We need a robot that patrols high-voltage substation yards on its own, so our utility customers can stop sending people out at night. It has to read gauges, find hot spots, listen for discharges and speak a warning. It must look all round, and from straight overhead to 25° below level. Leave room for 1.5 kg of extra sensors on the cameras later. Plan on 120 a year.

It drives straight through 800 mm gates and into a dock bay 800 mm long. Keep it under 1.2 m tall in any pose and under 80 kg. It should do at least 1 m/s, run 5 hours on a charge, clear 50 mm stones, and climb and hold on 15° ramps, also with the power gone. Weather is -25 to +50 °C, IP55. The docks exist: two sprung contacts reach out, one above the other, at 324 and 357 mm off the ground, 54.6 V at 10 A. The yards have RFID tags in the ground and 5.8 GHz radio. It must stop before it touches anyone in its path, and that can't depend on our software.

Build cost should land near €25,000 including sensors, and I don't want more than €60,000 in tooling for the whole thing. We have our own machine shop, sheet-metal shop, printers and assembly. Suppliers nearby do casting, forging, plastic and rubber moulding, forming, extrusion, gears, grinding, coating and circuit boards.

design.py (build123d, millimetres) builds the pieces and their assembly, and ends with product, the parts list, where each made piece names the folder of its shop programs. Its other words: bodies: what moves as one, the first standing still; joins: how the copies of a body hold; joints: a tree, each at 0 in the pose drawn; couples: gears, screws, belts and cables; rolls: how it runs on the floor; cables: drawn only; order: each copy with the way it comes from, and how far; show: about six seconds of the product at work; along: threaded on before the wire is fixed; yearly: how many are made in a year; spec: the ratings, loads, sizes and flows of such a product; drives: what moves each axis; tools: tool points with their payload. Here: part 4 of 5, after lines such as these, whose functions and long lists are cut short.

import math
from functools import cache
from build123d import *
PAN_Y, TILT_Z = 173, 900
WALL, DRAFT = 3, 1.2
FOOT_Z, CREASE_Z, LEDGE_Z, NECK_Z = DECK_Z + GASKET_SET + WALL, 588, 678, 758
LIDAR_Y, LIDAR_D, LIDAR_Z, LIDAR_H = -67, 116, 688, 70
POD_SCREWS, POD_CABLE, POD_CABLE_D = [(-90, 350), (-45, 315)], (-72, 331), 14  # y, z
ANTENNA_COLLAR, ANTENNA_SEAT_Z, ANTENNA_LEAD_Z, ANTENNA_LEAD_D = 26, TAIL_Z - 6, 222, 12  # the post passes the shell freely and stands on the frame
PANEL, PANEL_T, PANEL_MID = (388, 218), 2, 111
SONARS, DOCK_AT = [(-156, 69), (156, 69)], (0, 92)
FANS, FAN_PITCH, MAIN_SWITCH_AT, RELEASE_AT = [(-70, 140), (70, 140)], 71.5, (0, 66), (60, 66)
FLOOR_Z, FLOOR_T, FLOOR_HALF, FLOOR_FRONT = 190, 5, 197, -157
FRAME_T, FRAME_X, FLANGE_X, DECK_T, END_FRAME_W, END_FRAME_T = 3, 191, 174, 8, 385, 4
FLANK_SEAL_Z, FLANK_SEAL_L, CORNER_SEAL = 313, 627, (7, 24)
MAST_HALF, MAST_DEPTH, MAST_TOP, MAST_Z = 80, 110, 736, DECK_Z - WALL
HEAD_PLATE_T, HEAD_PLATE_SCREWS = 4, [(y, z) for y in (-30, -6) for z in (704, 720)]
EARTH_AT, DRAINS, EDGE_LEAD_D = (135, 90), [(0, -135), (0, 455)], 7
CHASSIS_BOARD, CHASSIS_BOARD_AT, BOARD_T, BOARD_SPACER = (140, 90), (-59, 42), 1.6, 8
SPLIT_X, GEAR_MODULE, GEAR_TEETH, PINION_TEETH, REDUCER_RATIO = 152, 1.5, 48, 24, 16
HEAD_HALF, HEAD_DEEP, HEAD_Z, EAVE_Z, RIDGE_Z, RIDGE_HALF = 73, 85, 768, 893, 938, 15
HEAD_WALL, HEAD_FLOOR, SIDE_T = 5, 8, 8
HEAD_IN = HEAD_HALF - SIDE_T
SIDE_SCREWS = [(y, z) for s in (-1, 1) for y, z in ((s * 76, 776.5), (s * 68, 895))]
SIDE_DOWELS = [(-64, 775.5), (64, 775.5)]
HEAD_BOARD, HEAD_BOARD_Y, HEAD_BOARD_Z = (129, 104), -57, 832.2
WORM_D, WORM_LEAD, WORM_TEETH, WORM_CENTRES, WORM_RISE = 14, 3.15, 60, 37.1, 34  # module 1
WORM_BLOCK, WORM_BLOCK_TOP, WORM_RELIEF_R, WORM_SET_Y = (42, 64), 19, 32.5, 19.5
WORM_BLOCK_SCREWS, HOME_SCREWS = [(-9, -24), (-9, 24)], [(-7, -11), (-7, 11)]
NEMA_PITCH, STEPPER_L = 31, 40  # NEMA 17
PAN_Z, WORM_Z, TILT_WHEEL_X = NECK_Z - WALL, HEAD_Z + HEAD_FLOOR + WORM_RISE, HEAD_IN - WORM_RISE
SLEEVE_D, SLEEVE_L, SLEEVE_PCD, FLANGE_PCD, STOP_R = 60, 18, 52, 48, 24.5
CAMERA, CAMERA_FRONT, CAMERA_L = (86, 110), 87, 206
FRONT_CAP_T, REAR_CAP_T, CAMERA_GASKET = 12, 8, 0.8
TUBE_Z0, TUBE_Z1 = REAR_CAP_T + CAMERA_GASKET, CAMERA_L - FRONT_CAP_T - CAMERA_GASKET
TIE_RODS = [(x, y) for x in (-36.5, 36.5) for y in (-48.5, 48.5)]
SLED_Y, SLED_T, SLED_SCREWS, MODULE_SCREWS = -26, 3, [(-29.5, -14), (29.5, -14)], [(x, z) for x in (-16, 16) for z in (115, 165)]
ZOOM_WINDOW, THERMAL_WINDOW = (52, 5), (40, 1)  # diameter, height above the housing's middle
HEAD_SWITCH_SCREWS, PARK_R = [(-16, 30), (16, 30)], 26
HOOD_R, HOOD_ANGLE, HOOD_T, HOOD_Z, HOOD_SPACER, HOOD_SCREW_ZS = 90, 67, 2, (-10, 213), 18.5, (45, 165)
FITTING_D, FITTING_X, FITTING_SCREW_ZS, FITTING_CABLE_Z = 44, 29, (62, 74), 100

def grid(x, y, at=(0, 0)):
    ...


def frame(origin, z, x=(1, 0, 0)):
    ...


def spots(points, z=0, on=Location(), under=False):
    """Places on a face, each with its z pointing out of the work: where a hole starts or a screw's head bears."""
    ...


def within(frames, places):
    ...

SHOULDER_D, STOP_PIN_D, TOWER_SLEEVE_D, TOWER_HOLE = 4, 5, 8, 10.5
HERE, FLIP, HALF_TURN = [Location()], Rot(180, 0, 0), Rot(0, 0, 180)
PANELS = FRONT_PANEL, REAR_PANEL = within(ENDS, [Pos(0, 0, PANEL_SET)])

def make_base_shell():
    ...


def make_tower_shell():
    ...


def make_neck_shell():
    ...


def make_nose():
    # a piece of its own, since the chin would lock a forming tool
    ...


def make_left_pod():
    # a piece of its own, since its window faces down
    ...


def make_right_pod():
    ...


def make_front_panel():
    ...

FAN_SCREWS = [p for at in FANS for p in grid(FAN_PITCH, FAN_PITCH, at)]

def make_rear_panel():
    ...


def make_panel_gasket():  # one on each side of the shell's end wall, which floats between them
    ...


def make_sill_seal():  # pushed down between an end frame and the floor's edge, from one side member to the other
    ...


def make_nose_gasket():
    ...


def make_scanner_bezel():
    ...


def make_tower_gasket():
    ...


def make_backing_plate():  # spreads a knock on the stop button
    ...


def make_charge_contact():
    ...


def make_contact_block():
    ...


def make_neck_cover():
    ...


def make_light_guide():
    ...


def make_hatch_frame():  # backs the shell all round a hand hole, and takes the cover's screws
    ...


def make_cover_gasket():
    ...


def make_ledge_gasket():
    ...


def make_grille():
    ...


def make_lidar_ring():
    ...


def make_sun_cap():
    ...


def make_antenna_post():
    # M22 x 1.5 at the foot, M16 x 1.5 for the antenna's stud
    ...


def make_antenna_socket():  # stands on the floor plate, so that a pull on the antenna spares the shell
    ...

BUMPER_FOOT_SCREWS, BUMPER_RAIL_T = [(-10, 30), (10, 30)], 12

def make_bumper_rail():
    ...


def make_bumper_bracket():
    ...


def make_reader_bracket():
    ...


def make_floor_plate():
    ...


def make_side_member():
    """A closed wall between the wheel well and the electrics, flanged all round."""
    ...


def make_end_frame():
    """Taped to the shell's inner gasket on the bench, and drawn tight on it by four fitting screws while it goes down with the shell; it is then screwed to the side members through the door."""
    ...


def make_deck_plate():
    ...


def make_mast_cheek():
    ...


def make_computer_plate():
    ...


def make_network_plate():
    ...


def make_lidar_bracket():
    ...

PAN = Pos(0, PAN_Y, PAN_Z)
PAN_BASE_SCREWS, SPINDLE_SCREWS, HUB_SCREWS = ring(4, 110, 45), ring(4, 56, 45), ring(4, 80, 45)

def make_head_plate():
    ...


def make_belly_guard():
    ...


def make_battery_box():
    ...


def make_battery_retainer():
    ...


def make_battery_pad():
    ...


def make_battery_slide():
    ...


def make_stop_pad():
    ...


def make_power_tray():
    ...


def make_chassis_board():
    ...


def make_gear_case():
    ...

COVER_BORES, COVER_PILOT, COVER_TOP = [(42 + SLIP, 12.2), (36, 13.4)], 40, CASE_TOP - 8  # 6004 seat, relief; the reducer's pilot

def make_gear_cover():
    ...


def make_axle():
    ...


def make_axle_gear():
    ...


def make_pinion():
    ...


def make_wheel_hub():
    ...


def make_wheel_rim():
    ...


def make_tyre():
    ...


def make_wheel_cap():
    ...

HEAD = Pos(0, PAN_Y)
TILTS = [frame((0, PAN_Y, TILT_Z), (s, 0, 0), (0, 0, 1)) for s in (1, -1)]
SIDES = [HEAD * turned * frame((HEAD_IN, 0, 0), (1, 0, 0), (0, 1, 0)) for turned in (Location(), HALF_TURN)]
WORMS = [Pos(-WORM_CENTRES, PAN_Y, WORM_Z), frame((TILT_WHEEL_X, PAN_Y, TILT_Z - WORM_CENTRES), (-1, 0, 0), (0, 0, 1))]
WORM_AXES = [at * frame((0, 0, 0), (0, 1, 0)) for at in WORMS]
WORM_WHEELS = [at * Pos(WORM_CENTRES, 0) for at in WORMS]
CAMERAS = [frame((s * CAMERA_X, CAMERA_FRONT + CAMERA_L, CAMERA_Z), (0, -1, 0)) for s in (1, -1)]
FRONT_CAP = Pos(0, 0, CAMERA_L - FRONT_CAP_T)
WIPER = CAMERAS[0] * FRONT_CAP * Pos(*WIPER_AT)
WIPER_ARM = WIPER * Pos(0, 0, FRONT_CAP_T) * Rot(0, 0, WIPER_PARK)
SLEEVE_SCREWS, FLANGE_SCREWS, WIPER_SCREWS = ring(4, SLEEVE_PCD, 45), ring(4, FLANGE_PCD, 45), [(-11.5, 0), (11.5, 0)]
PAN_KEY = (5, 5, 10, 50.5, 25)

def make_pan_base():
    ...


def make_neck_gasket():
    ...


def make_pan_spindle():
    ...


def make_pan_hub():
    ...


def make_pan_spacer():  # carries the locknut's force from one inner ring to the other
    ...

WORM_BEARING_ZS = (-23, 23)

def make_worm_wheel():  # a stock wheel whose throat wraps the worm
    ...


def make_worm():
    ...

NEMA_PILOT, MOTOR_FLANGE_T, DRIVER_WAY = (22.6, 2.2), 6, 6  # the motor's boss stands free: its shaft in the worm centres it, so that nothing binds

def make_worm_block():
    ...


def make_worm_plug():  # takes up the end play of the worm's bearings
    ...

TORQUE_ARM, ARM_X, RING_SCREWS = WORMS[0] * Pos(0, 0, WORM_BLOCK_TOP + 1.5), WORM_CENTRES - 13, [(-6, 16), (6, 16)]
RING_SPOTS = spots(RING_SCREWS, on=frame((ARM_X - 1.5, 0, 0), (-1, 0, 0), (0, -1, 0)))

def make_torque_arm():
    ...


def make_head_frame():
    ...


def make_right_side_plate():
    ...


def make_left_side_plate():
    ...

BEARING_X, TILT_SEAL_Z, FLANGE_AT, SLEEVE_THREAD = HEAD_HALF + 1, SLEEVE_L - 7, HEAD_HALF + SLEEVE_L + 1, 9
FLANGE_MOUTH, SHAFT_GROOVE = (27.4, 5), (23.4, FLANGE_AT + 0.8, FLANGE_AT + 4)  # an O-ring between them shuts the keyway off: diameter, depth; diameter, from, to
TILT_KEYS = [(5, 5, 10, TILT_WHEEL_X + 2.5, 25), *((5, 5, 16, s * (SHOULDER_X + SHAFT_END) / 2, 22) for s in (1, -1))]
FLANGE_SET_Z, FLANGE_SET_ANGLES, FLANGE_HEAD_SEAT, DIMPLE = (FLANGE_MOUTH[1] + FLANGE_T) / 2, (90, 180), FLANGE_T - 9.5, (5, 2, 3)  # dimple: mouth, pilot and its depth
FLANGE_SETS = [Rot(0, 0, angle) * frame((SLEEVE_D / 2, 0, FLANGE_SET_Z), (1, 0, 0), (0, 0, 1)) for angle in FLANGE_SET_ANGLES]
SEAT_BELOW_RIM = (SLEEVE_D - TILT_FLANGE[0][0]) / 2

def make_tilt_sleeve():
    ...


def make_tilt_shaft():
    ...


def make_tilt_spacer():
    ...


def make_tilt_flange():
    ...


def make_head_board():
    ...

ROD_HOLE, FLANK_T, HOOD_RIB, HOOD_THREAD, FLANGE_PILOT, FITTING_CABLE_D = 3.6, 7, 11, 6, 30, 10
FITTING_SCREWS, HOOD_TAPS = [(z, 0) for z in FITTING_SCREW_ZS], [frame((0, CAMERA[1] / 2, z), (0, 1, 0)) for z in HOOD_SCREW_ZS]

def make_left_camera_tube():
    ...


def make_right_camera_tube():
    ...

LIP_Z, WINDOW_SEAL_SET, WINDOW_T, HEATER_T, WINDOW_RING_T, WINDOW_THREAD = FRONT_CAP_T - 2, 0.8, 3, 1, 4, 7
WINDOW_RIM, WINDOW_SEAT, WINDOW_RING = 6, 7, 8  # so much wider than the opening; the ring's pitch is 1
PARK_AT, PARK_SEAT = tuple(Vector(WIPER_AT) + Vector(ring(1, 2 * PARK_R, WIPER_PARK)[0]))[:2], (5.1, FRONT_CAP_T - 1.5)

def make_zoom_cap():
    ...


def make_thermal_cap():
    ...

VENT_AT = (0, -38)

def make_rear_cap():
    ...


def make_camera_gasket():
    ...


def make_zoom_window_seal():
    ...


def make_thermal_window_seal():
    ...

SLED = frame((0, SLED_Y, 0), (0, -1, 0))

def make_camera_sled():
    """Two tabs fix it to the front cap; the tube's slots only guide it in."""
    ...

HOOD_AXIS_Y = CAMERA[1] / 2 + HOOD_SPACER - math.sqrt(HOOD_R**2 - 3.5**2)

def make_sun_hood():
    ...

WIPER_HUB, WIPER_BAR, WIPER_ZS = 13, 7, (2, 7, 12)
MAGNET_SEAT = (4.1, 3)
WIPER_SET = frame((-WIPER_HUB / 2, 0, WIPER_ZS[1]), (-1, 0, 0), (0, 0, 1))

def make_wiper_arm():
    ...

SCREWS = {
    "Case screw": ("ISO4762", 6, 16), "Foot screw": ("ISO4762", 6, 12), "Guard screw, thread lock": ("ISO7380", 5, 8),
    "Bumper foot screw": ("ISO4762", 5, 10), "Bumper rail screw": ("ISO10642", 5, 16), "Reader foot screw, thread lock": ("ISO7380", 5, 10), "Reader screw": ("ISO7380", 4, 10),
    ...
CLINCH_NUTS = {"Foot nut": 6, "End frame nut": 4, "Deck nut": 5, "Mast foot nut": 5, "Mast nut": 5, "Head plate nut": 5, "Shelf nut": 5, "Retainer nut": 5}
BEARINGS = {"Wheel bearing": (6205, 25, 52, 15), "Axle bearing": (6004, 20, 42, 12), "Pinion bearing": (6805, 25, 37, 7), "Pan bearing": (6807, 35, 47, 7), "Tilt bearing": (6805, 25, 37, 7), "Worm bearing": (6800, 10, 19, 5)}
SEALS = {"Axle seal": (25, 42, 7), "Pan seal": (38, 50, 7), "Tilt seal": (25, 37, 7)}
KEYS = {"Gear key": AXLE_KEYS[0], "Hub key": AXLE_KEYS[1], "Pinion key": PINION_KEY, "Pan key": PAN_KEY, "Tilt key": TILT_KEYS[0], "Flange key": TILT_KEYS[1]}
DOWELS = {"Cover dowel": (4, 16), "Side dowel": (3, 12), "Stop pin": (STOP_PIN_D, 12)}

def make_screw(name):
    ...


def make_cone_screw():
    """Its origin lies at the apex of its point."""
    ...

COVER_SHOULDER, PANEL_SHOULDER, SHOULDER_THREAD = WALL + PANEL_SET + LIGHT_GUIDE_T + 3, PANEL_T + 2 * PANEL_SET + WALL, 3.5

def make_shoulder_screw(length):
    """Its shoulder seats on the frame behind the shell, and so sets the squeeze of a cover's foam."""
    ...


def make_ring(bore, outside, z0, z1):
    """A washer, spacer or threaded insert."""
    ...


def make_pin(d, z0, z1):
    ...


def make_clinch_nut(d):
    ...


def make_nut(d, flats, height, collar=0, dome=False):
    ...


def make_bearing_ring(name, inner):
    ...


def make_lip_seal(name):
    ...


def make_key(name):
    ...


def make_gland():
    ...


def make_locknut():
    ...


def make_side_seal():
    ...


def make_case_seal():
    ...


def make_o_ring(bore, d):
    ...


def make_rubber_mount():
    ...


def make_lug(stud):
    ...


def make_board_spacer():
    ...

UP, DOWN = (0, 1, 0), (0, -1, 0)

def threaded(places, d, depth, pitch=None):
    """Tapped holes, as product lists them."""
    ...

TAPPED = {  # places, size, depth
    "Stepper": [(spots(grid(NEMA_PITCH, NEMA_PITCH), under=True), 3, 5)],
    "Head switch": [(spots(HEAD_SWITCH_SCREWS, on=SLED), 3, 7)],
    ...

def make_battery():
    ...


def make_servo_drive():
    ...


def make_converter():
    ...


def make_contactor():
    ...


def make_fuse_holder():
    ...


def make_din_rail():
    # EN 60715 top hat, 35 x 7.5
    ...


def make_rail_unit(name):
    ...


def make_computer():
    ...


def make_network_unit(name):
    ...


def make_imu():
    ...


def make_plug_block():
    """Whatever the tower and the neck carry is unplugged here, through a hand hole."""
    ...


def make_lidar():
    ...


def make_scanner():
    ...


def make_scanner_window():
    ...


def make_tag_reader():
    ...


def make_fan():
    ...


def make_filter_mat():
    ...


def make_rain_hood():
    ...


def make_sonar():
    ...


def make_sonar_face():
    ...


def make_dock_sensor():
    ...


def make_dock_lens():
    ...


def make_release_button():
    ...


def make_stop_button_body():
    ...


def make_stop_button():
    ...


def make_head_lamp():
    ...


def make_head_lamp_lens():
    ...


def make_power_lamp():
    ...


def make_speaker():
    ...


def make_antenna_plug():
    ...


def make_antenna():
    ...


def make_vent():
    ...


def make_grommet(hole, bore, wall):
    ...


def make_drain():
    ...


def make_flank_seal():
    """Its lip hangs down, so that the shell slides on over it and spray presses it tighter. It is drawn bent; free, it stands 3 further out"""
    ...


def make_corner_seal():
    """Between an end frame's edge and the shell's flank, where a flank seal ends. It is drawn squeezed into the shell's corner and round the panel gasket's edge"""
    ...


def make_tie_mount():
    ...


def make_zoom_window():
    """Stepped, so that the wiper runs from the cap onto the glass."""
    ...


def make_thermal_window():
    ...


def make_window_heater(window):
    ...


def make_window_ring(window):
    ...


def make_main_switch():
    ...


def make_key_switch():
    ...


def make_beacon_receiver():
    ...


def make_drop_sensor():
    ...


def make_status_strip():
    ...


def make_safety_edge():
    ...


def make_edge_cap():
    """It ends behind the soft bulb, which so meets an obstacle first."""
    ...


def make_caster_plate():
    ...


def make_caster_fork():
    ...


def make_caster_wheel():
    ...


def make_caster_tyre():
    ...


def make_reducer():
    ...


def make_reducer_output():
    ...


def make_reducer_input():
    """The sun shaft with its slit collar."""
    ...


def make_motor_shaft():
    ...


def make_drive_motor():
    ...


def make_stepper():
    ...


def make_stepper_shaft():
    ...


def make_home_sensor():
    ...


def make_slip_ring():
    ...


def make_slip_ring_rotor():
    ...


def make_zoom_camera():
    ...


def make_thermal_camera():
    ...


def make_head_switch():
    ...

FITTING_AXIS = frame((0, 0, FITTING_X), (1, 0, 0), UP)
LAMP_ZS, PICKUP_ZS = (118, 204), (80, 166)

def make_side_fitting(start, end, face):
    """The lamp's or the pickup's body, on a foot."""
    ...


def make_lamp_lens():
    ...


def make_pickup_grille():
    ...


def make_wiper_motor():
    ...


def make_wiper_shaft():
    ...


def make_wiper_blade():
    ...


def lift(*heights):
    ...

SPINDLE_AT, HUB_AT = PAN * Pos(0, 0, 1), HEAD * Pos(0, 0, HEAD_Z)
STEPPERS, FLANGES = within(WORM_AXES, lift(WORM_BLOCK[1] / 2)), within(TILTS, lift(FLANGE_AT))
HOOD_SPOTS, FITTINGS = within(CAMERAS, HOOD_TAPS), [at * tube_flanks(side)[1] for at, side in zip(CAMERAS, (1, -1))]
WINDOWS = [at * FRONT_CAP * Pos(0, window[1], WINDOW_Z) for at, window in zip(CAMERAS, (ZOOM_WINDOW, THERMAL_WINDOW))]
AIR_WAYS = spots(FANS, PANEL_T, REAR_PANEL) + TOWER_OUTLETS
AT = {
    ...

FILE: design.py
    "Sonar face": within(PANELS, spots(SONARS, PANEL_T)),
    "Dock sensor": spots([DOCK_AT], PANEL_T, FRONT_PANEL),
    "Dock sensor lens": spots([DOCK_AT], PANEL_T, FRONT_PANEL),
    "Main switch": spots([MAIN_SWITCH_AT], on=REAR_PANEL),
    "Release button": spots([RELEASE_AT], PANEL_T, REAR_PANEL),
    "Button nut": spots([RELEASE_AT], on=REAR_PANEL, under=True),
    "Panel nut": spots([*SONARS, DOCK_AT], on=FRONT_PANEL, under=True) + spots(SONARS, on=REAR_PANEL, under=True) + spots([MAIN_SWITCH_AT], PANEL_T, REAR_PANEL),
    "Fan": spots(FANS, on=REAR_PANEL),
    "Rain hood": AIR_WAYS,
    "Filter mat": AIR_WAYS,
    "Fan screw": spots(FAN_SCREWS, PANEL_T + 2, REAR_PANEL),
    # pan and tilt
    "Pan base": [PAN],
    "Pan base screw, thread lock": spots(PAN_BASE_SCREWS, -HEAD_PLATE_T, PAN, under=True),
    "Pan spindle": [SPINDLE_AT],
    "Spindle screw": spots(SPINDLE_SCREWS, -8, PAN, under=True),
    "Pan key": within([SPINDLE_AT], lift(PAN_KEY[3])),
    "Pan hub": [HUB_AT],
    "Pan hub screw": spots(HUB_SCREWS, -4, HUB_AT, under=True),
    "Pan seal": [HUB_AT * Pos(0, 0, 4) * FLIP],
    "Pan bearing inner ring": within([HUB_AT], lift(5, 25)),
    "Pan bearing outer ring": within([HUB_AT], lift(5, 25)),
    "Pan spacer": within([HUB_AT], lift(12)),
    "Worm wheel": WORM_WHEELS,
    "Locknut": within([HEAD], lift(WORM_Z + 5)),
    "Slip ring": within([SPINDLE_AT], lift(68)),
    "Slip ring rotor": within([SPINDLE_AT], lift(68)),
    "Torque arm": [TORQUE_ARM],
    "Slip ring screw": within([TORQUE_ARM], RING_SPOTS),
    "Worm block": WORMS,
    "Worm block screw": within(WORMS, spots(WORM_BLOCK_SCREWS, -WORM_RISE - SIDE_T, under=True)),
    "Worm bearing inner ring": within(WORM_AXES, lift(*WORM_BEARING_ZS)),
    "Worm bearing outer ring": within(WORM_AXES, lift(*WORM_BEARING_ZS)),
    "Worm": WORM_AXES,
    "Worm plug, thread lock": within(WORM_AXES, lift(-WORM_BLOCK[1] / 2)),
    "Worm set screw, thread lock": within(WORM_AXES, [frame((0, -6, WORM_SET_Y), DOWN)]),
    "Stepper": STEPPERS,
    "Stepper rotor": STEPPERS,
    "Stepper screw": within(STEPPERS, spots(grid(NEMA_PITCH, NEMA_PITCH), -MOTOR_FLANGE_T, under=True)),
    "Home sensor": within(WORMS, lift(WORM_BLOCK_TOP)),
    "Home sensor screw": spots(HOME_SCREWS, 1.5, TORQUE_ARM) + spots(HOME_SCREWS, WORM_BLOCK_TOP + 1.5, WORMS[1]),
    "Head frame": [HEAD],
    "Head board": [frame((0, PAN_Y + HEAD_BOARD_Y - BOARD_T / 2, HEAD_BOARD_Z), UP, (-1, 0, 0))],
    "Side dowel": within(SIDES, spots(SIDE_DOWELS, -7)),
    "Left side plate": SIDES[:1],
    "Right side plate": SIDES[1:],
    "Side seal": within(SIDES, lift(0.5)),
    "Side plate screw": within(SIDES, spots(SIDE_SCREWS, SIDE_T)),
    "Tilt sleeve": within(TILTS, lift(HEAD_HALF)),
    "Sleeve screw": within(TILTS, spots(SLEEVE_SCREWS, HEAD_IN, under=True)),
    "Tilt bearing inner ring": within(TILTS, lift(BEARING_X)),
    "Tilt bearing outer ring": within(TILTS, lift(BEARING_X)),
    "Tilt seal": within(TILTS, lift(HEAD_HALF + TILT_SEAL_Z)),
    "Tilt shaft": TILTS[:1],
    "Tilt key": within(TILTS[:1], lift(TILT_KEYS[0][3])),
    "Flange key": within(TILTS, lift(TILT_KEYS[1][3])),
    "Tilt spacer": within(TILTS[:1], lift(TILT_WHEEL_X + 10)),
    "Flange O-ring": within(TILTS, lift(sum(SHAFT_GROOVE[1:]) / 2)),
    "Tilt flange": FLANGES,
    "Flange screw": within(FLANGES, spots(FLANGE_SCREWS, FLANGE_HEAD_SEAT, under=True)),
    "Flange set screw, thread lock": within(FLANGES, [at * Pos(0, 0, -SEAT_BELOW_RIM - DIMPLE[0] / 2) for at in FLANGE_SETS]),
    "Stop pin": spots([(STOP_R, 0)], -5, FLANGES[0]),
    # cameras
    "Left camera tube": CAMERAS[:1],
    "Right camera tube": CAMERAS[1:],
    "Zoom cap": [CAMERAS[0] * FRONT_CAP],
    "Thermal cap": [CAMERAS[1] * FRONT_CAP],
    "Rear cap": CAMERAS,
    "Camera gasket": within(CAMERAS, lift(TUBE_Z1 - 0.1, REAR_CAP_T - 0.1)),
    "Tie rod": within(CAMERAS, spots(TIE_RODS, 199)),
    "Dome nut": within(CAMERAS, spots(TIE_RODS, under=True)),
    "Breather vent": within(CAMERAS, spots([VENT_AT], under=True)),
    "Zoom window seal": within(WINDOWS[:1], lift(WINDOW_T - 0.1)),
    "Thermal window seal": within(WINDOWS[1:], lift(WINDOW_T - 0.1)),
    "Zoom window": WINDOWS[:1],
    "Thermal window": WINDOWS[1:],
    "Zoom window heater": within(WINDOWS[:1], lift(-HEATER_T)),
    "Zoom window ring": within(WINDOWS[:1], lift(-HEATER_T - WINDOW_RING_T)),
    "Thermal window heater": within(WINDOWS[1:], lift(-HEATER_T)),
    "Thermal window ring": within(WINDOWS[1:], lift(-HEATER_T - WINDOW_RING_T)),
    "Camera sled": within(CAMERAS, [SLED]),
    "Module screw": within(CAMERAS, spots(MODULE_SCREWS, SLED_T, SLED)),
    "Sled screw": within(CAMERAS, spots(SLED_SCREWS, -SLED_T, FRONT_CAP, under=True)),
    "Head switch": CAMERAS[1:],
    "Head switch screw": spots(HEAD_SWITCH_SCREWS, SLED_T, CAMERAS[1] * SLED),
    "Zoom camera": CAMERAS[:1],
    "Thermal camera": CAMERAS[1:],
    "Hood spacer": HOOD_SPOTS,
    "Sun hood": CAMERAS,
    "Hood screw": within(HOOD_SPOTS, lift(HOOD_AXIS_Y + HOOD_R + HOOD_T - CAMERA[1] / 2)),
    "Fitting grommet": within(FITTINGS, spots([(FITTING_CABLE_Z, 0)])),
    "Spot lamp": FITTINGS[:1],
    "Spot lamp lens": [FITTINGS[0] * FITTING_AXIS * Pos(0, 0, LAMP_ZS[1])],
    "Pickup": FITTINGS[1:],
    "Pickup grille": [FITTINGS[1] * FITTING_AXIS * Pos(0, 0, PICKUP_ZS[1])],
    "Fitting screw": within(FITTINGS, spots(FITTING_SCREWS, 6)),
    "Wiper O-ring": within([WIPER], lift(1.1)),
    "Wiper motor": [WIPER],
    "Wiper shaft": [WIPER_ARM],
    "Wiper motor screw": spots(WIPER_SCREWS, -3, WIPER, under=True),
    "Wiper arm": [WIPER_ARM],
    "Wiper set screw, thread lock": [WIPER_ARM * WIPER_SET],
    "Wiper blade": [WIPER_ARM],
    "Park magnet": spots([(PARK_R, 0)], WIPER_ZS[1], WIPER_ARM),
    "Park sensor": spots([PARK_AT], PARK_SEAT[1], CAMERAS[0] * FRONT_CAP),
}

if __name__ == "__main__":
    assembly = Compound(children=[
        *[at * make_floor_plate() for at in AT["Floor plate"]],  # Floor plate
        *[at * make_side_member() for at in AT["Side member"]],  # Side member
        *[at * make_clinch_nut(CLINCH_NUTS["Foot nut"]) for at in AT["Foot nut"]],  # Foot nut
        *[at * make_screw("Foot screw") for at in AT["Foot screw"]],  # Foot screw
        *[at * make_clinch_nut(CLINCH_NUTS["Deck nut"]) for at in AT["Deck nut"]],  # Deck nut
        *[at * make_clinch_nut(CLINCH_NUTS["End frame nut"]) for at in AT["End frame nut"]],  # End frame nut
        *[at * make_flank_seal() for at in AT["Flank seal"]],  # Flank seal
        *[at * make_grommet(ANTENNA_LEAD_D, 0, FRAME_T) for at in AT["Blind grommet"]],  # Blind grommet
        *[at * make_grommet(ANTENNA_LEAD_D, 4.6, FRAME_T) for at in AT["Antenna grommet"]],  # Antenna grommet
        *[at * make_drain() for at in AT["Drain"]],  # Drain
        *[at * make_corner_seal() for at in AT["Corner seal"]],  # Corner seal
        *[at * make_end_frame() for at in AT["End frame"]],  # End frame
        *[at * make_screw("End frame screw") for at in AT["End frame screw"]],  # End frame screw
        *[at * make_sill_seal() for at in AT["Sill seal"]],  # Sill seal
        *[at * make_deck_plate() for at in AT["Deck plate"]],  # Deck plate
        *[at * make_screw("Deck screw") for at in AT["Deck screw"]],  # Deck screw
        *[at * make_clinch_nut(CLINCH_NUTS["Mast foot nut"]) for at in AT["Mast foot nut"]],  # Mast foot nut
        *[at * make_mast_cheek() for at in AT["Mast cheek"]],  # Mast cheek
        *[at * make_screw("Mast foot screw") for at in AT["Mast foot screw"]],  # Mast foot screw
        *[at * make_clinch_nut(CLINCH_NUTS["Mast nut"]) for at in AT["Mast nut"]],  # Mast nut
        *[at * make_clinch_nut(CLINCH_NUTS["Head plate nut"]) for at in AT["Head plate nut"]],  # Head plate nut
        *[at * make_computer_plate() for at in AT["Computer plate"]],  # Computer plate
        *[at * make_network_plate() for at in AT["Network plate"]],  # Network plate
        *[at * make_screw("Mast screw") for at in AT["Mast screw"]],  # Mast screw
        *[at * make_clinch_nut(CLINCH_NUTS["Shelf nut"]) for at in AT["Shelf nut"]],  # Shelf nut
        *[at * make_lidar_bracket() for at in AT["Lidar bracket"]],  # Lidar bracket
        *[at * make_screw("Shelf screw") for at in AT["Shelf screw"]],  # Shelf screw
        *[at * make_head_plate() for at in AT["Head plate"]],  # Head plate
        *[at * make_screw("Head plate screw") for at in AT["Head plate screw"]],  # Head plate screw
        *[at * make_belly_guard() for at in AT["Belly guard"]],  # Belly guard
        *[at * make_screw("Guard screw, thread lock") for at in AT["Guard screw, thread lock"]],  # Guard screw, thread lock
        *[at * make_gland() for at in AT["Cable gland"]],  # Cable gland
        *[at * make_bumper_bracket() for at in AT["Bumper bracket"]],  # Bumper bracket
        *[at * make_screw("Bumper foot screw") for at in AT["Bumper foot screw"]],  # Bumper foot screw
        *[at * make_bumper_rail() for at in AT["Bumper rail"]],  # Bumper rail
        *[at * make_screw("Bumper rail screw") for at in AT["Bumper rail screw"]],  # Bumper rail screw
        *[at * make_ring(EDGE_LEAD_D - 1.5, EDGE_LEAD_D, 0, BUMPER_RAIL_T) for at in AT["Edge lead grommet"]],  # Edge lead grommet
        *[at * make_safety_edge() for at in AT["Safety edge"]],  # Safety edge
        *[at * make_edge_cap() for at in AT["Safety edge cap"]],  # Safety edge cap
        *[at * make_reader_bracket() for at in AT["Reader bracket"]],  # Reader bracket
        *[at * make_screw("Reader foot screw, thread lock") for at in AT["Reader foot screw, thread lock"]],  # Reader foot screw, thread lock
        *[at * make_tag_reader() for at in AT["Tag reader"]],  # Tag reader
        *[at * make_screw("Reader screw") for at in AT["Reader screw"]],  # Reader screw
        *[at * make_caster_plate() for at in AT["Caster plate"]],  # Caster plate
        *[at * make_caster_fork() for at in AT["Caster fork"]],  # Caster fork
        *[at * make_caster_wheel() for at in AT["Caster wheel"]],  # Caster wheel
        *[at * make_caster_tyre() for at in AT["Caster tyre"]],  # Caster tyre
        *[at * make_pin(8, 0, 20) for at in AT["Caster stud"]],  # Caster stud
        *[at * make_nut(8, 13, 6.8, 2.4) for at in AT["Caster nut"]],  # Caster nut
        *[at * make_gear_case() for at in AT["Gear case"]],  # Gear case
        *[at * make_screw("Case screw") for at in AT["Case screw"]],  # Case screw
        *[at * make_lip_seal("Axle seal") for at in AT["Axle seal"]],  # Axle seal
        *[at * make_bearing_ring("Wheel bearing", True) for at in AT["Wheel bearing inner ring"]],  # Wheel bearing inner ring
        *[at * make_bearing_ring("Wheel bearing", False) for at in AT["Wheel bearing outer ring"]],  # Wheel bearing outer ring
        *[at * make_bearing_ring("Axle bearing", True) for at in AT["Axle bearing inner ring"]],  # Axle bearing inner ring
        *[at * make_bearing_ring("Axle bearing", False) for at in AT["Axle bearing outer ring"]],  # Axle bearing outer ring
        *[at * make_bearing_ring("Pinion bearing", True) for at in AT["Pinion bearing inner ring"]],  # Pinion bearing inner ring
        *[at * make_bearing_ring("Pinion bearing", False) for at in AT["Pinion bearing outer ring"]],  # Pinion bearing outer ring
        *[at * make_axle() for at in AT["Axle"]],  # Axle
        *[at * make_key("Gear key") for at in AT["Gear key"]],  # Gear key
        *[at * make_key("Hub key") for at in AT["Hub key"]],  # Hub key
        *[at * make_axle_gear() for at in AT["Axle gear"]],  # Axle gear
        *[at * make_pin(DOWELS["Cover dowel"][0], 0, DOWELS["Cover dowel"][1]) for at in AT["Cover dowel"]],  # Cover dowel
        *[at * make_case_seal() for at in AT["Case seal"]],  # Case seal
        *[at * make_gear_cover() for at in AT["Gear cover"]],  # Gear cover
        *[at * make_screw("Gear cover screw") for at in AT["Gear cover screw"]],  # Gear cover screw
        *[at * make_screw("Grease plug") for at in AT["Grease plug"]],  # Grease plug
        *[at * make_o_ring(COVER_PILOT, 1.5) for at in AT["Reducer O-ring"]],  # Reducer O-ring
        *[at * make_reducer() for at in AT["Reducer"]],  # Reducer
        *[at * make_reducer_output() for at in AT["Reducer output"]],  # Reducer output
        *[at * make_reducer_input() for at in AT["Reducer input"]],  # Reducer input
        *[at * make_screw("Collar screw, thread lock") for at in AT["Collar screw, thread lock"]],  # Collar screw, thread lock
        *[at * make_screw("Reducer screw") for at in AT["Reducer screw"]],  # Reducer screw
        *[at * make_key("Pinion key") for at in AT["Pinion key"]],  # Pinion key
        *[at * make_pinion() for at in AT["Pinion"]],  # Pinion
        *[at * make_ring(5.3, 18, 0, 2) for at in AT["Pinion washer"]],  # Pinion washer
        *[at * make_screw("Pinion screw, thread lock") for at in AT["Pinion screw, thread lock"]],  # Pinion screw, thread lock
        *[at * make_drive_motor() for at in AT["Drive motor"]],  # Drive motor
        *[at * make_motor_shaft() for at in AT["Drive motor rotor"]],  # Drive motor rotor
        *[at * make_screw("Motor screw") for at in AT["Motor screw"]],  # Motor screw
        *[at * make_wheel_hub() for at in AT["Wheel hub"]],  # Wheel hub
        *[at * make_ring(8.4, 30, 0, 3) for at in AT["Axle washer"]],  # Axle washer
        *[at * make_screw("Axle screw, thread lock") for at in AT["Axle screw, thread lock"]],  # Axle screw, thread lock
        *[at * make_wheel_rim() for at in AT["Wheel rim"]],  # Wheel rim
        *[at * make_tyre() for at in AT["Tyre"]],  # Tyre
        *[at * make_screw("Wheel screw, thread lock") for at in AT["Wheel screw, thread lock"]],  # Wheel screw, thread lock
        *[at * make_wheel_cap() for at in AT["Wheel cap"]],  # Wheel cap
        *[at * make_battery_pad() for at in AT["Battery pad"]],  # Battery pad
        *[at * make_battery_slide() for at in AT["Battery slide"]],  # Battery slide
        *[at * make_screw("Slide screw") for at in AT["Slide screw"]],  # Slide screw
        *[at * make_stop_pad() for at in AT["Stop pad"]],  # Stop pad
        *[at * make_lug(5) for at in AT["Earth lug"]],  # Earth lug
        *[at * make_screw("Earth screw") for at in AT["Earth screw"]],  # Earth screw
        *[at * make_battery_box() for at in AT["Battery box"]],  # Battery box
        *[at * make_screw("Battery box screw, thread lock") for at in AT["Battery box screw, thread lock"]],  # Battery box screw, thread lock
        *[at * make_clinch_nut(CLINCH_NUTS["Retainer nut"]) for at in AT["Retainer nut"]],  # Retainer nut
        *[at * make_battery() for at in AT["Battery"]],  # Battery
        *[at * make_battery_retainer() for at in AT["Battery retainer"]],  # Battery retainer
        *[at * make_screw("Retainer screw, thread lock") for at in AT["Retainer screw, thread lock"]],  # Retainer screw, thread lock

        *[at * make_servo_drive() for at in AT["Servo drive"]],  # Servo drive
        *[at * make_pin(4, 0, 12) for at in AT["Servo stud"]],  # Servo stud
        *[at * make_nut(4, 7, 3.2, 1.8) for at in AT["Servo nut"]],  # Servo nut
        *[at * make_rubber_mount() for at in AT["Rubber mount"]],  # Rubber mount
        *[at * make_power_tray() for at in AT["Power tray"]],  # Power tray
        *[at * make_screw("Tray screw, thread lock") for at in AT["Tray screw, thread lock"]],  # Tray screw, thread lock
        *[at * make_converter() for at in AT["Converter 24 V"]],  # Converter 24 V
        *[at * make_converter() for at in AT["Converter 12 V"]],  # Converter 12 V
        *[at * make_contactor() for at in AT["Contactor"]],  # Contactor
        *[at * make_screw("Unit screw, thread lock") for at in AT["Unit screw, thread lock"]],  # Unit screw, thread lock
        *[at * make_din_rail() for at in AT["DIN rail"]],  # DIN rail
        *[at * make_screw("Rail screw") for at in AT["Rail screw"]],  # Rail screw
        *[at * make_rail_unit("Charge diode") for at in AT["Charge diode"]],  # Charge diode
        *[at * make_rail_unit("Fuse block") for at in AT["Fuse block"]],  # Fuse block
        *[at * make_screw("Fuse holder screw") for at in AT["Fuse holder screw"]],  # Fuse holder screw
        *[at * make_fuse_holder() for at in AT["Fuse holder"]],  # Fuse holder
        *[at * make_rail_unit("Safety relay") for at in AT["Safety relay"]],  # Safety relay
        *[at * make_rail_unit("Terminal block") for at in AT["Terminal block"]],  # Terminal block
        *[at * make_board_spacer() for at in AT["Board spacer"]],  # Board spacer
        *[at * make_chassis_board() for at in AT["Chassis board"]],  # Chassis board
        *[at * make_screw("Board screw") for at in AT["Board screw"]],  # Board screw
        *[at * make_computer() for at in AT["Computer"]],  # Computer
        *[at * make_screw("Computer screw") for at in AT["Computer screw"]],  # Computer screw
        *[at * make_network_unit("Ethernet switch") for at in AT["Ethernet switch"]],  # Ethernet switch
        *[at * make_network_unit("Radio") for at in AT["Radio"]],  # Radio
        *[at * make_screw("Network screw") for at in AT["Network screw"]],  # Network screw
        *[at * make_imu() for at in AT["IMU"]],  # IMU
        *[at * make_screw("IMU screw") for at in AT["IMU screw"]],  # IMU screw
        *[at * make_plug_block() for at in AT["Plug block"]],  # Plug block
        *[at * make_screw("Plug block screw") for at in AT["Plug block screw"]],  # Plug block screw
        *[at * make_base_shell() for at in AT["Base shell"]],  # Base shell
        *[at * make_left_pod() for at in AT["Left pod"]],  # Left pod
        *[at * make_right_pod() for at in AT["Right pod"]],  # Right pod
        *[at * make_ring(4, 5, -6, 0) for at in AT["Pod insert"]],  # Pod insert
        *[at * make_screw("Pod screw") for at in AT["Pod screw"]],  # Pod screw
        *[at * make_grommet(POD_CABLE_D, 2.6, WALL) for at in AT["Pod grommet"]],  # Pod grommet
        *[at * make_drop_sensor() for at in AT["Drop sensor"]],  # Drop sensor
        *[at * make_stop_button_body() for at in AT["Stop button body"]],  # Stop button body
        *[at * make_stop_button() for at in AT["Stop button"]],  # Stop button
        *[at * make_key_switch() for at in AT["Key switch"]],  # Key switch
        *[at * make_power_lamp() for at in AT["Power lamp"]],  # Power lamp
        *[at * make_antenna_socket() for at in AT["Antenna socket"]],  # Antenna socket
        *[at * make_ring(8, ANTENNA_LEAD_D + 0.6, -6, 1) for at in AT["Socket grommet"]],  # Socket grommet
        *[at * make_screw("Socket screw, thread lock") for at in AT["Socket screw, thread lock"]],  # Socket screw, thread lock
        *[at * make_antenna_post() for at in AT["Antenna post"]],  # Antenna post
        *[at * make_antenna_plug() for at in AT["Antenna plug"]],  # Antenna plug
        *[at * make_antenna() for at in AT["Antenna"]],  # Antenna
        *[at * make_backing_plate() for at in AT["Backing plate"]],  # Backing plate
        *[at * make_nut(22, 27, 4) for at in AT["Shell nut"]],  # Shell nut
        *[at * make_tower_gasket() for at in AT["Tower gasket"]],  # Tower gasket
        *[at * make_tower_shell() for at in AT["Tower shell"]],  # Tower shell
        *[at * make_ring(5.1, TOWER_SLEEVE_D, 0, FOOT_Z - MAST_Z) for at in AT["Tower sleeve"]],  # Tower sleeve
        *[at * make_ring(5.1, 15, 0, 1) for at in AT["Tower washer"]],  # Tower washer
        *[at * make_screw("Tower screw") for at in AT["Tower screw"]],  # Tower screw
        *[at * make_tie_mount() for at in AT["Tie mount"]],  # Tie mount
        *[at * make_screw("Tie screw") for at in AT["Tie screw"]],  # Tie screw
        *[at * make_scanner_bezel() for at in AT["Scanner bezel"]],  # Scanner bezel
        *[at * make_screw("Outlet screw") for at in AT["Outlet screw"]],  # Outlet screw
        *[at * make_nut(4, 7, 3.2, 1.8) for at in AT["Outlet nut"]],  # Outlet nut
        *[at * make_nose() for at in AT["Nose"]],  # Nose
        *[at * make_nose_gasket() for at in AT["Nose gasket"]],  # Nose gasket
        *[at * make_ring(4, 5, -6, 0) for at in AT["Nose insert"]],  # Nose insert
        *[at * make_screw("Nose screw") for at in AT["Nose screw"]],  # Nose screw
        *[at * make_lidar_ring() for at in AT["Lidar ring"]],  # Lidar ring
        *[at * make_lidar() for at in AT["Lidar"]],  # Lidar
        *[at * make_ring(LIDAR_D - 6, LIDAR_D - 1, 2, 53) for at in AT["Lidar window"]],  # Lidar window
        *[at * make_screw("Lidar screw") for at in AT["Lidar screw"]],  # Lidar screw
        *[at * make_sun_cap() for at in AT["Sun cap"]],  # Sun cap
        *[at * make_ring(3, 4, -4, 0) for at in AT["Scanner insert"]],  # Scanner insert
        *[at * make_scanner() for at in AT["Scanner"]],  # Scanner
        *[at * make_scanner_window() for at in AT["Scanner window"]],  # Scanner window
        *[at * make_screw("Scanner screw") for at in AT["Scanner screw"]],  # Scanner screw
        *[at * make_head_lamp() for at in AT["Head lamp"]],  # Head lamp
        *[at * make_head_lamp_lens() for at in AT["Head lamp lens"]],  # Head lamp lens
        *[at * make_neck_shell() for at in AT["Neck shell"]],  # Neck shell
        *[at * make_screw("Neck screw") for at in AT["Neck screw"]],  # Neck screw
        *[at * make_neck_gasket() for at in AT["Neck gasket"]],  # Neck gasket
        *[at * make_grille() for at in AT["Grille"]],  # Grille
        *[at * make_speaker() for at in AT["Speaker"]],  # Speaker
        *[at * make_hatch_frame() for at in AT["Hatch frame"]],  # Hatch frame
        *[at * make_ledge_gasket() for at in AT["Ledge gasket"]],  # Ledge gasket
        *[at * make_cover_gasket() for at in AT["Cover gasket"]],  # Cover gasket
        *[at * make_light_guide() for at in AT["Light guide"]],  # Light guide
        *[at * make_neck_cover() for at in AT["Neck cover"]],  # Neck cover
        *[at * make_status_strip() for at in AT["Status strip"]],  # Status strip
        *[at * make_shoulder_screw(COVER_SHOULDER) for at in AT["Neck cover screw"]],  # Neck cover screw
        *[at * make_panel_gasket() for at in AT["Panel gasket"]],  # Panel gasket
        *[at * make_front_panel() for at in AT["Front panel"]],  # Front panel
        *[at * make_rear_panel() for at in AT["Rear panel"]],  # Rear panel
        *[at * make_shoulder_screw(PANEL_SHOULDER) for at in AT["Panel screw"]],  # Panel screw
        *[at * make_pin(4, 0, 16) for at in AT["Block stud"]],  # Block stud
        *[at * make_contact_block() for at in AT["Contact block"]],  # Contact block
        *[at * make_charge_contact() for at in AT["Charge contact"]],  # Charge contact
        *[at * make_pin(4, 0, 20) for at in AT["Contact stud"]],  # Contact stud
        *[at * make_nut(4, 7, 3.2, 1.8) for at in AT["Block nut"]],  # Block nut
        *[at * make_nut(4, 7, 3.2) for at in AT["Terminal nut"]],  # Terminal nut
        *[at * make_lug(4) for at in AT["Charge lug"]],  # Charge lug
        *[at * make_nut(4, 7, 3.2, 1.8) for at in AT["Contact nut"]],  # Contact nut
        *[at * make_beacon_receiver() for at in AT["Beacon receiver"]],  # Beacon receiver
        *[at * make_sonar() for at in AT["Sonar"]],  # Sonar
        *[at * make_sonar_face() for at in AT["Sonar face"]],  # Sonar face
        *[at * make_dock_sensor() for at in AT["Dock sensor"]],  # Dock sensor
        *[at * make_dock_lens() for at in AT["Dock sensor lens"]],  # Dock sensor lens
        *[at * make_main_switch() for at in AT["Main switch"]],  # Main switch
        *[at * make_release_button() for at in AT["Release button"]],  # Release button
        *[at * make_nut(22, 27, 4) for at in AT["Button nut"]],  # Button nut
        *[at * make_nut(22, 27, 4) for at in AT["Panel nut"]],  # Panel nut
        *[at * make_fan() for at in AT["Fan"]],  # Fan
        *[at * make_rain_hood() for at in AT["Rain hood"]],  # Rain hood
        *[at * make_filter_mat() for at in AT["Filter mat"]],  # Filter mat
        *[at * make_screw("Fan screw") for at in AT["Fan screw"]],  # Fan screw
        *[at * make_pan_base() for at in AT["Pan base"]],  # Pan base
        *[at * make_screw("Pan base screw, thread lock") for at in AT["Pan base screw, thread lock"]],  # Pan base screw, thread lock
        *[at * make_pan_spindle() for at in AT["Pan spindle"]],  # Pan spindle
        *[at * make_screw("Spindle screw") for at in AT["Spindle screw"]],  # Spindle screw
        *[at * make_key("Pan key") for at in AT["Pan key"]],  # Pan key
        *[at * make_pan_hub() for at in AT["Pan hub"]],  # Pan hub
        *[at * make_screw("Pan hub screw") for at in AT["Pan hub screw"]],  # Pan hub screw
        *[at * make_lip_seal("Pan seal") for at in AT["Pan seal"]],  # Pan seal
        *[at * make_bearing_ring("Pan bearing", True) for at in AT["Pan bearing inner ring"]],  # Pan bearing inner ring
        *[at * make_bearing_ring("Pan bearing", False) for at in AT["Pan bearing outer ring"]],  # Pan bearing outer ring
        *[at * make_pan_spacer() for at in AT["Pan spacer"]],  # Pan spacer
        *[at * make_worm_wheel() for at in AT["Worm wheel"]],  # Worm wheel
        *[at * make_locknut() for at in AT["Locknut"]],  # Locknut
        *[at * make_slip_ring() for at in AT["Slip ring"]],  # Slip ring
        *[at * make_slip_ring_rotor() for at in AT["Slip ring rotor"]],  # Slip ring rotor
        *[at * make_torque_arm() for at in AT["Torque arm"]],  # Torque arm
        *[at * make_screw("Slip ring screw") for at in AT["Slip ring screw"]],  # Slip ring screw
        *[at * make_worm_block() for at in AT["Worm block"]],  # Worm block
        *[at * make_screw("Worm block screw") for at in AT["Worm block screw"]],  # Worm block screw
        *[at * make_bearing_ring("Worm bearing", True) for at in AT["Worm bearing inner ring"]],  # Worm bearing inner ring
        *[at * make_bearing_ring("Worm bearing", False) for at in AT["Worm bearing outer ring"]],  # Worm bearing outer ring
        *[at * make_worm() for at in AT["Worm"]],  # Worm
        *[at * make_worm_plug() for at in AT["Worm plug, thread lock"]],  # Worm plug, thread lock
        *[at * make_screw("Worm set screw, thread lock") for at in AT["Worm set screw, thread lock"]],  # Worm set screw, thread lock
        *[at * make_stepper() for at in AT["Stepper"]],  # Stepper
        *[at * make_stepper_shaft() for at in AT["Stepper rotor"]],  # Stepper rotor
        *[at * make_screw("Stepper screw") for at in AT["Stepper screw"]],  # Stepper screw
        *[at * make_home_sensor() for at in AT["Home sensor"]],  # Home sensor
        *[at * make_screw("Home sensor screw") for at in AT["Home sensor screw"]],  # Home sensor screw
        *[at * make_head_frame() for at in AT["Head frame"]],  # Head frame
        *[at * make_head_board() for at in AT["Head board"]],  # Head board
        *[at * make_pin(DOWELS["Side dowel"][0], 0, DOWELS["Side dowel"][1]) for at in AT["Side dowel"]],  # Side dowel
        *[at * make_left_side_plate() for at in AT["Left side plate"]],  # Left side plate
        *[at * make_right_side_plate() for at in AT["Right side plate"]],  # Right side plate
        *[at * make_side_seal() for at in AT["Side seal"]],  # Side seal
        *[at * make_screw("Side plate screw") for at in AT["Side plate screw"]],  # Side plate screw
        *[at * make_tilt_sleeve() for at in AT["Tilt sleeve"]],  # Tilt sleeve
        *[at * make_screw("Sleeve screw") for at in AT["Sleeve screw"]],  # Sleeve screw
        *[at * make_bearing_ring("Tilt bearing", True) for at in AT["Tilt bearing inner ring"]],  # Tilt bearing inner ring
        *[at * make_bearing_ring("Tilt bearing", False) for at in AT["Tilt bearing outer ring"]],  # Tilt bearing outer ring
        *[at * make_lip_seal("Tilt seal") for at in AT["Tilt seal"]],  # Tilt seal
        *[at * make_tilt_shaft() for at in AT["Tilt shaft"]],  # Tilt shaft
        *[at * make_key("Tilt key") for at in AT["Tilt key"]],  # Tilt key
        *[at * make_key("Flange key") for at in AT["Flange key"]],  # Flange key
        *[at * make_tilt_spacer() for at in AT["Tilt spacer"]],  # Tilt spacer
        *[at * make_o_ring(23, 2.5) for at in AT["Flange O-ring"]],  # Flange O-ring
        *[at * make_tilt_flange() for at in AT["Tilt flange"]],  # Tilt flange
        *[at * make_screw("Flange screw") for at in AT["Flange screw"]],  # Flange screw
        *[at * make_cone_screw() for at in AT["Flange set screw, thread lock"]],  # Flange set screw, thread lock
        *[at * make_pin(DOWELS["Stop pin"][0], 0, DOWELS["Stop pin"][1]) for at in AT["Stop pin"]],  # Stop pin
        *[at * make_left_camera_tube() for at in AT["Left camera tube"]],  # Left camera tube
        *[at * make_right_camera_tube() for at in AT["Right camera tube"]],  # Right camera tube
        *[at * make_zoom_cap() for at in AT["Zoom cap"]],  # Zoom cap
        *[at * make_thermal_cap() for at in AT["Thermal cap"]],  # Thermal cap
        *[at * make_rear_cap() for at in AT["Rear cap"]],  # Rear cap
        *[at * make_camera_gasket() for at in AT["Camera gasket"]],  # Camera gasket
        *[at * make_pin(3, -202, 0) for at in AT["Tie rod"]],  # Tie rod
        *[at * make_nut(3, 5.5, 2.4, 3.6, True) for at in AT["Dome nut"]],  # Dome nut
        *[at * make_vent() for at in AT["Breather vent"]],  # Breather vent
        *[at * make_zoom_window_seal() for at in AT["Zoom window seal"]],  # Zoom window seal
        *[at * make_thermal_window_seal() for at in AT["Thermal window seal"]],  # Thermal window seal
        *[at * make_zoom_window() for at in AT["Zoom window"]],  # Zoom window
        *[at * make_thermal_window() for at in AT["Thermal window"]],  # Thermal window
        *[at * make_window_heater(ZOOM_WINDOW) for at in AT["Zoom window heater"]],  # Zoom window heater
        *[at * make_window_ring(ZOOM_WINDOW) for at in AT["Zoom window ring"]],  # Zoom window ring
        *[at * make_window_heater(THERMAL_WINDOW) for at in AT["Thermal window heater"]],  # Thermal window heater
        *[at * make_window_ring(THERMAL_WINDOW) for at in AT["Thermal window ring"]],  # Thermal window ring
        *[at * make_camera_sled() for at in AT["Camera sled"]],  # Camera sled
        *[at * make_screw("Module screw") for at in AT["Module screw"]],  # Module screw
        *[at * make_screw("Sled screw") for at in AT["Sled screw"]],  # Sled screw
        *[at * make_head_switch() for at in AT["Head switch"]],  # Head switch
        *[at * make_screw("Head switch screw") for at in AT["Head switch screw"]],  # Head switch screw
        *[at * make_zoom_camera() for at in AT["Zoom camera"]],  # Zoom camera
        *[at * make_thermal_camera() for at in AT["Thermal camera"]],  # Thermal camera
        *[at * make_ring(4.3, 7, 0, HOOD_SPACER) for at in AT["Hood spacer"]],  # Hood spacer
        *[at * make_sun_hood() for at in AT["Sun hood"]],  # Sun hood
        *[at * make_screw("Hood screw") for at in AT["Hood screw"]],  # Hood screw
        *[at * make_ring(FITTING_CABLE_D - 2, FITTING_CABLE_D, -FLANK_T, 0) for at in AT["Fitting grommet"]],  # Fitting grommet
        *[at * make_side_fitting(*LAMP_ZS, 26) for at in AT["Spot lamp"]],  # Spot lamp
        *[at * make_lamp_lens() for at in AT["Spot lamp lens"]],  # Spot lamp lens
        *[at * make_side_fitting(*PICKUP_ZS, 38) for at in AT["Pickup"]],  # Pickup
        *[at * make_pickup_grille() for at in AT["Pickup grille"]],  # Pickup grille
        *[at * make_screw("Fitting screw") for at in AT["Fitting screw"]],  # Fitting screw
        *[at * make_o_ring(4, 1.5) for at in AT["Wiper O-ring"]],  # Wiper O-ring
        *[at * make_wiper_motor() for at in AT["Wiper motor"]],  # Wiper motor
        *[at * make_wiper_shaft() for at in AT["Wiper shaft"]],  # Wiper shaft
        *[at * make_screw("Wiper motor screw") for at in AT["Wiper motor screw"]],  # Wiper motor screw
        *[at * make_wiper_arm() for at in AT["Wiper arm"]],  # Wiper arm
        *[at * make_screw("Wiper set screw, thread lock") for at in AT["Wiper set screw, thread lock"]],  # Wiper set screw, thread lock
        *[at * make_wiper_blade() for at in AT["Wiper blade"]],  # Wiper blade
        *[at * make_pin(4, 0, MAGNET_SEAT[1]) for at in AT["Park magnet"]],  # Park magnet
        *[at * make_pin(5, -14, 0) for at in AT["Park sensor"]],  # Park sensor
    ])


# ================================================================ the product
def made(folder, material, finish, **more):
    return {"folder": folder, "material": material, "finish": finish, **more}


def bought(name, finish, grams=None, **more):
    return {"bought": name, "finish": finish, **({"grams": grams} if grams else {}), **more}


def thread(male, d, pitch, start, end):
    return {"male": male, "d": d, "pitch": pitch, "from": [0, 0, start], "to": [0, 0, end]}


def threads_of(name):
    return [hole for pattern in TAPPED[name] for hole in threaded(*pattern)]


def screw_entry(name, finish="stainless steel"):
    return bought("{} M{}x{}".format(*SCREWS[name]), finish)


def shoulder_entry(length, finish):
    return bought(f"low-head shoulder screw {SHOULDER_D} x {length:g}, M3 x {SHOULDER_THREAD}", finish, 1, material="stainless steel 304", threads=[thread(True, 3, 0.5, -length, -length - SHOULDER_THREAD)])


def clinch_entry(name):
    return bought(f"CLINCH M{CLINCH_NUTS[name]}", "stainless steel")


def bearing_entry(name, inner):
    number, bore, outside, width = BEARINGS[name]
    if number == 6807:  # clearance C3, since both of its rings are pressed
        return bought(f"sealed ball bearing {number}-2RS C3 {bore} x {outside} x {width}", "steel", 11 if inner else 18)
    return bought(f"BEARING {number}", "steel")


def seal_entry(name):
    return bought("radial shaft seal {} x {} x {} NBR".format(*SEALS[name]), "black rubber", 8, material="rubber NBR")


def key_entry(name):
    return bought("parallel key DIN 6885 A {} x {} x {}".format(*KEYS[name]), "steel", material="steel C45")


def window_ring_entry(window):
    d = window[0] + WINDOW_RING
    return bought(f"lens retaining ring M{d} x 1", "black paint", 5, threads=[thread(True, d, 1, 0, WINDOW_RING_T)])


def dowel_entry(name):
    return bought("ISO2338 {}x{}".format(*DOWELS[name]), "stainless steel")


CASTER = "sprung swivel caster 150 x 44, double ball race, plate 100 x 84, 100 kg"
SERVO = "servo motor 60 mm, 48 V 200 W, 0.64 N m, 3000 rpm, with spring brake 0.64 N m and 2500-line encoder"
REDUCER = f"planetary reducer size 60, {REDUCER_RATIO}:1, 40 N m"
STEPPER = "closed-loop stepper motor NEMA 17, 24 V 1.5 A, 0.45 N m, with magnetic encoder"
WIPER_MOTOR = "gear motor 16 mm, 24 V 2 W, 0.3 N m, 30 rpm, with two-channel encoder and suppression capacitors"
SLIP_RING = "capsule slip ring 20 mm, 4 x 5 A and 100 Mbit Ethernet"
LIDAR_UNIT, SCANNER_UNIT = "16-beam lidar 12 V 9 W", "obstacle laser scanner 24 V 2 W, USB, with field-select inputs and two protective-field outputs"
EDGE, STOP = "bumper safety edge switch 490 long with end caps", "emergency stop button 22 mm, 40 mm head, two break contacts"
SONAR, DOCK = "ultrasonic sensor M22, 24 V, RS-485", "laser docking range sensor M22, 24 V, RS-485"
LAMP, SPOT, PICKUP = "LED lamp 14 mm, 24 V 1 W", "LED spot lamp 12 V 5 W", "weatherproof microphone 12 V"
VENT = "louvred rain hood 88 x 88 with filter mat"
ANTENNA = "glass-fibre omnidirectional antenna 5.8 GHz with M16 x 1.5 stud and coaxial lead"

PIECES = {
    # frame
    "Floor plate": made("floor_plate", "aluminium 6061-T6", "black paint"),
    "Side member": made("side_member", "aluminium 5052-H32", "anodised aluminium"),
    "Foot nut": clinch_entry("Foot nut"),
    "Foot screw": screw_entry("Foot screw"),
    "Deck nut": clinch_entry("Deck nut"),
    "End frame nut": clinch_entry("End frame nut"),
    "Flank seal": bought(f"self-adhesive EPDM V-lip seal 11 x 10, slip-coated, {FLANK_SEAL_L} long", "black rubber", material="rubber EPDM"),
    "Blind grommet": bought("rubber blanking grommet for a 12 hole", "black rubber", 1, material="rubber EPDM"),
    "Antenna grommet": bought("rubber sealing grommet for a 12 hole and a 5 mm lead", "black rubber", 1, material="rubber EPDM"),
    "Drain": bought("one-way drain plug M16 x 1.5, IP66", "black plastic", 5, threads=[thread(True, 16, 1.5, 0, -FLOOR_T)]),
    "Corner seal": bought("self-adhesive closed-cell foam D-strip {0} x {0} x {1}".format(*CORNER_SEAL), "black foam", material="foam"),
    "End frame": made("end_frame", "aluminium 6061-T6", "anodised aluminium"),
    "End frame screw": screw_entry("End frame screw"),
    "Sill seal": made("sill_seal", "foam", "black foam"),
    "Deck plate": made("deck_plate", "aluminium 6061-T6", "anodised aluminium"),
    "Deck screw": screw_entry("Deck screw"),
    "Mast foot nut": clinch_entry("Mast foot nut"),
    "Mast cheek": made("mast_cheek", "aluminium 5052-H32", "anodised aluminium"),
    "Mast foot screw": screw_entry("Mast foot screw"),
    "Mast nut": clinch_entry("Mast nut"),
    "Head plate nut": clinch_entry("Head plate nut"),
    "Computer plate": made("computer_plate", "aluminium 5052-H32", "anodised aluminium"),
    "Network plate": made("network_plate", "aluminium 5052-H32", "anodised aluminium"),
    "Mast screw": screw_entry("Mast screw"),
    "Shelf nut": clinch_entry("Shelf nut"),
    "Lidar bracket": made("lidar_bracket", "aluminium 6061-T6", "anodised aluminium"),
    "Shelf screw": screw_entry("Shelf screw"),
    "Head plate": made("head_plate", "aluminium 5052-H32", "anodised aluminium"),
    "Head plate screw": screw_entry("Head plate screw"),
    "Belly guard": made("belly_guard", "aluminium 5052-H32", "black paint"),
    "Guard screw, thread lock": screw_entry("Guard screw, thread lock"),
    "Cable gland": bought("GLAND M16", "black plastic"),
    "Bumper bracket": made("bumper_bracket", "aluminium 5052-H32", "black paint"),
    "Bumper foot screw": screw_entry("Bumper foot screw"),
    "Bumper rail": made("bumper_rail", "aluminium 6061-T6", "black paint"),
    "Bumper rail screw": screw_entry("Bumper rail screw"),
    "Edge lead grommet": bought("rubber sleeve grommet 5.5 x 7 x 12", "black rubber", 1, material="rubber EPDM"),
    "Safety edge": bought(EDGE, "#2b2d33 rubber", 190, material="rubber EPDM"),
    "Safety edge cap": bought(EDGE, "aluminium", 10),
    "Reader bracket": made("reader_bracket", "aluminium 5052-H32", "anodised aluminium"),
    "Reader foot screw, thread lock": screw_entry("Reader foot screw, thread lock"),
    "Tag reader": bought("RFID floor tag reader 24 V 1 W, RS-485", "black plastic", 150, threads=threads_of("Tag reader")),
    "Reader screw": screw_entry("Reader screw"),
    # casters
    "Caster plate": bought(CASTER, "black paint", 450),
    "Caster fork": bought(CASTER, "black paint", 750),
    "Caster wheel": bought(CASTER, "white plastic", 300),
    "Caster tyre": bought(CASTER, "black rubber", 270),
    "Caster stud": bought("STUD M8x20", "stainless steel"),
    "Caster nut": bought("ISO7040 M8", "stainless steel"),
    # wheel drives
    "Gear case": made("gear_case", "aluminium 6061-T6", "black paint"),
    "Case screw": screw_entry("Case screw"),
    "Axle seal": seal_entry("Axle seal"),
    "Wheel bearing inner ring": bearing_entry("Wheel bearing", True),
    "Wheel bearing outer ring": bearing_entry("Wheel bearing", False),
    "Axle bearing inner ring": bearing_entry("Axle bearing", True),
    "Axle bearing outer ring": bearing_entry("Axle bearing", False),
    "Pinion bearing inner ring": bearing_entry("Pinion bearing", True),
    "Pinion bearing outer ring": bearing_entry("Pinion bearing", False),
    "Axle": made("axle", "alloy steel 42CrMo4", "blackened steel"),
    "Gear key": key_entry("Gear key"),
    "Hub key": key_entry("Hub key"),
    "Axle gear": made("axle_gear", "case-hardening steel 16MnCr5", "blackened steel"),
    "Cover dowel": dowel_entry("Cover dowel"),
    "Case seal": bought("NBR O-ring, 1.5 mm cord, 108 bore", "black rubber", 1, material="rubber NBR"),
    "Gear cover": made("gear_cover", "aluminium 6061-T6", "black paint"),
    "Gear cover screw": screw_entry("Gear cover screw"),
    "Grease plug": screw_entry("Grease plug"),
    "Reducer O-ring": bought("ORING 40x1.5", "black rubber"),
    "Reducer": bought(REDUCER, "steel", 750, threads=threads_of("Reducer")),
    "Reducer output": bought(REDUCER, "steel", 220, threads=threads_of("Reducer output")),
    "Reducer input": bought(REDUCER, "steel", 140, threads=threads_of("Reducer input")),
    "Collar screw, thread lock": screw_entry("Collar screw, thread lock"),
    "Reducer screw": screw_entry("Reducer screw"),
    "Pinion key": key_entry("Pinion key"),
    "Pinion": made("pinion", "case-hardening steel 16MnCr5", "blackened steel"),
    "Pinion washer": bought("shaft end washer 5.3 x 18 x 2", "steel", 4),
    "Pinion screw, thread lock": screw_entry("Pinion screw, thread lock"),
    "Drive motor": bought(SERVO, "black paint", 1150),
    "Drive motor rotor": bought(SERVO, "steel", 300),
    "Motor screw": screw_entry("Motor screw"),
    "Wheel hub": made("wheel_hub", "aluminium 7075-T6", "anodised aluminium"),
    "Axle washer": bought("shaft end washer 8.4 x 30 x 3", "stainless steel", 15),
    "Axle screw, thread lock": screw_entry("Axle screw, thread lock"),
    "Wheel rim": made("wheel_rim", "aluminium 6061-T6", "black paint"),
    "Tyre": made("tyre", "rubber NR", "#232428 rubber"),
    "Wheel screw, thread lock": screw_entry("Wheel screw, thread lock"),
    "Wheel cap": made("wheel_cap", "PA12", "white paint"),
    # supply and controls
    "Battery pad": made("battery_pad", "foam", "black foam"),
    "Battery slide": made("battery_slide", "acetal (POM)", "white plastic"),
    "Slide screw": screw_entry("Slide screw"),
    "Stop pad": made("stop_pad", "foam", "black foam"),
    "Earth lug": bought("toothed ring terminal M5, 2.5 mm2", "tin", 2, material="copper"),
    "Earth screw": screw_entry("Earth screw"),
    "Battery box": made("battery_box", "aluminium 5052-H32", "anodised aluminium"),
    "Battery box screw, thread lock": screw_entry("Battery box screw, thread lock"),
    "Retainer nut": clinch_entry("Retainer nut"),
    "Battery": bought("LiFePO4 battery 48 V 30 Ah with protection board (BMS), thermistor and heater", "#28508c paint", 14000),
    "Battery retainer": made("battery_retainer", "aluminium 5052-H32", "anodised aluminium"),
    "Retainer screw, thread lock": screw_entry("Retainer screw, thread lock"),
    "Servo drive": bought("servo drive 48 V 10 A, 30 A peak, CAN, with brake output, quick-stop input, two-channel safe torque off (STO) and encoder output", "dark grey paint", 330),
    "Servo stud": bought("STUD M4x12", "stainless steel"),
    "Servo nut": bought("ISO10511 M4", "stainless steel"),
    "Rubber mount": bought("anti-vibration mount 20 x 12, M5 male and female", "black rubber", 14, threads=[thread(True, 5, 0.8, 0, -6), thread(False, 5, 0.8, 12, 5)]),
    "Power tray": made("power_tray", "aluminium 5052-H32", "anodised aluminium"),
    "Tray screw, thread lock": screw_entry("Tray screw, thread lock"),
    "Converter 24 V": bought("isolated DC/DC converter 48 V to 24 V 8 A", "aluminium", 260),
    "Converter 12 V": bought("isolated DC/DC converter 48 V to 12 V 8 A", "aluminium", 260),
    "Contactor": bought("two-pole DC contactor 48 V 50 A, 24 V coil with suppressor", "black plastic", 190),
    "Unit screw, thread lock": screw_entry("Unit screw, thread lock"),
    "DIN rail": bought("top hat rail EN 60715 35 x 7.5 x 170", "zinc steel", 56),
    "Rail screw": screw_entry("Rail screw"),
    "Charge diode": bought("rail blocking diode module 80 V 20 A, low loss", "grey plastic", 90),
    "Fuse block": bought("rail fuse block with five fuses 80 V DC on two bus bars: 15 A, 6 A and 4 A; 4 A and 3 A", "light grey plastic", 110),
    "Fuse holder screw": screw_entry("Fuse holder screw"),
    "Fuse holder": bought("screw-down fuse holder 10 x 38 with fuse 25 A 80 V DC", "light grey plastic", 70),
    "Safety relay": bought("configurable two-channel safety relay 24 V with speed monitor for two encoders, instant and delayed outputs, and Ethernet", "yellow plastic", 420),
    "Terminal block": bought("rail distribution terminal block, 2 poles, 60 A", "grey plastic", 90),
    "Board spacer": bought("hexagon spacer M3 x 8, male and female", "stainless steel", 2, threads=[thread(True, 3, 0.5, 0, -5), thread(False, 3, 0.5, BOARD_SPACER, 2)]),
    "Chassis board": made("chassis_board", "FR4", "green plastic"),
    "Board screw": screw_entry("Board screw"),
    "Computer": bought("fanless computer 24 V 25 W, with CAN and a 2 x 3 W audio amplifier", "dark grey paint", 1200, threads=threads_of("Computer")),
    "Computer screw": screw_entry("Computer screw"),
    "Ethernet switch": bought("Ethernet switch 12 V 4 W, 5 ports with power feed", "black paint", 220, threads=threads_of("Ethernet switch")),
    "Radio": bought("wireless bridge 5.8 GHz 12 V 6 W, for an outside antenna", "light grey paint", 230, threads=threads_of("Radio")),
    "Network screw": screw_entry("Network screw"),
    "IMU": bought("inertial measuring unit 5 V, USB", "orange paint", 50),
    "IMU screw": screw_entry("IMU screw"),
    "Plug block": bought("modular plug block with angle foot, five keyed and latching ways for power, signal and shielded data", "grey plastic", 45),
    "Plug block screw": screw_entry("Plug block screw"),
    # shells and what they carry
    "Base shell": made("base_shell", "ASA", "white paint"),
    "Left pod": made("left_pod", "PA12", "white paint"),
    "Right pod": made("right_pod", "PA12", "white paint"),
    "Pod insert": bought("INSERT M4x6", "brass"),
    "Pod screw": screw_entry("Pod screw"),
    "Pod grommet": bought("rubber sealing grommet for a 14 hole and a 3 mm lead", "black rubber", 1, material="rubber EPDM"),
    "Drop sensor": bought("infrared drop sensor 24 V behind a smoked window", "#45434a plastic", 25),
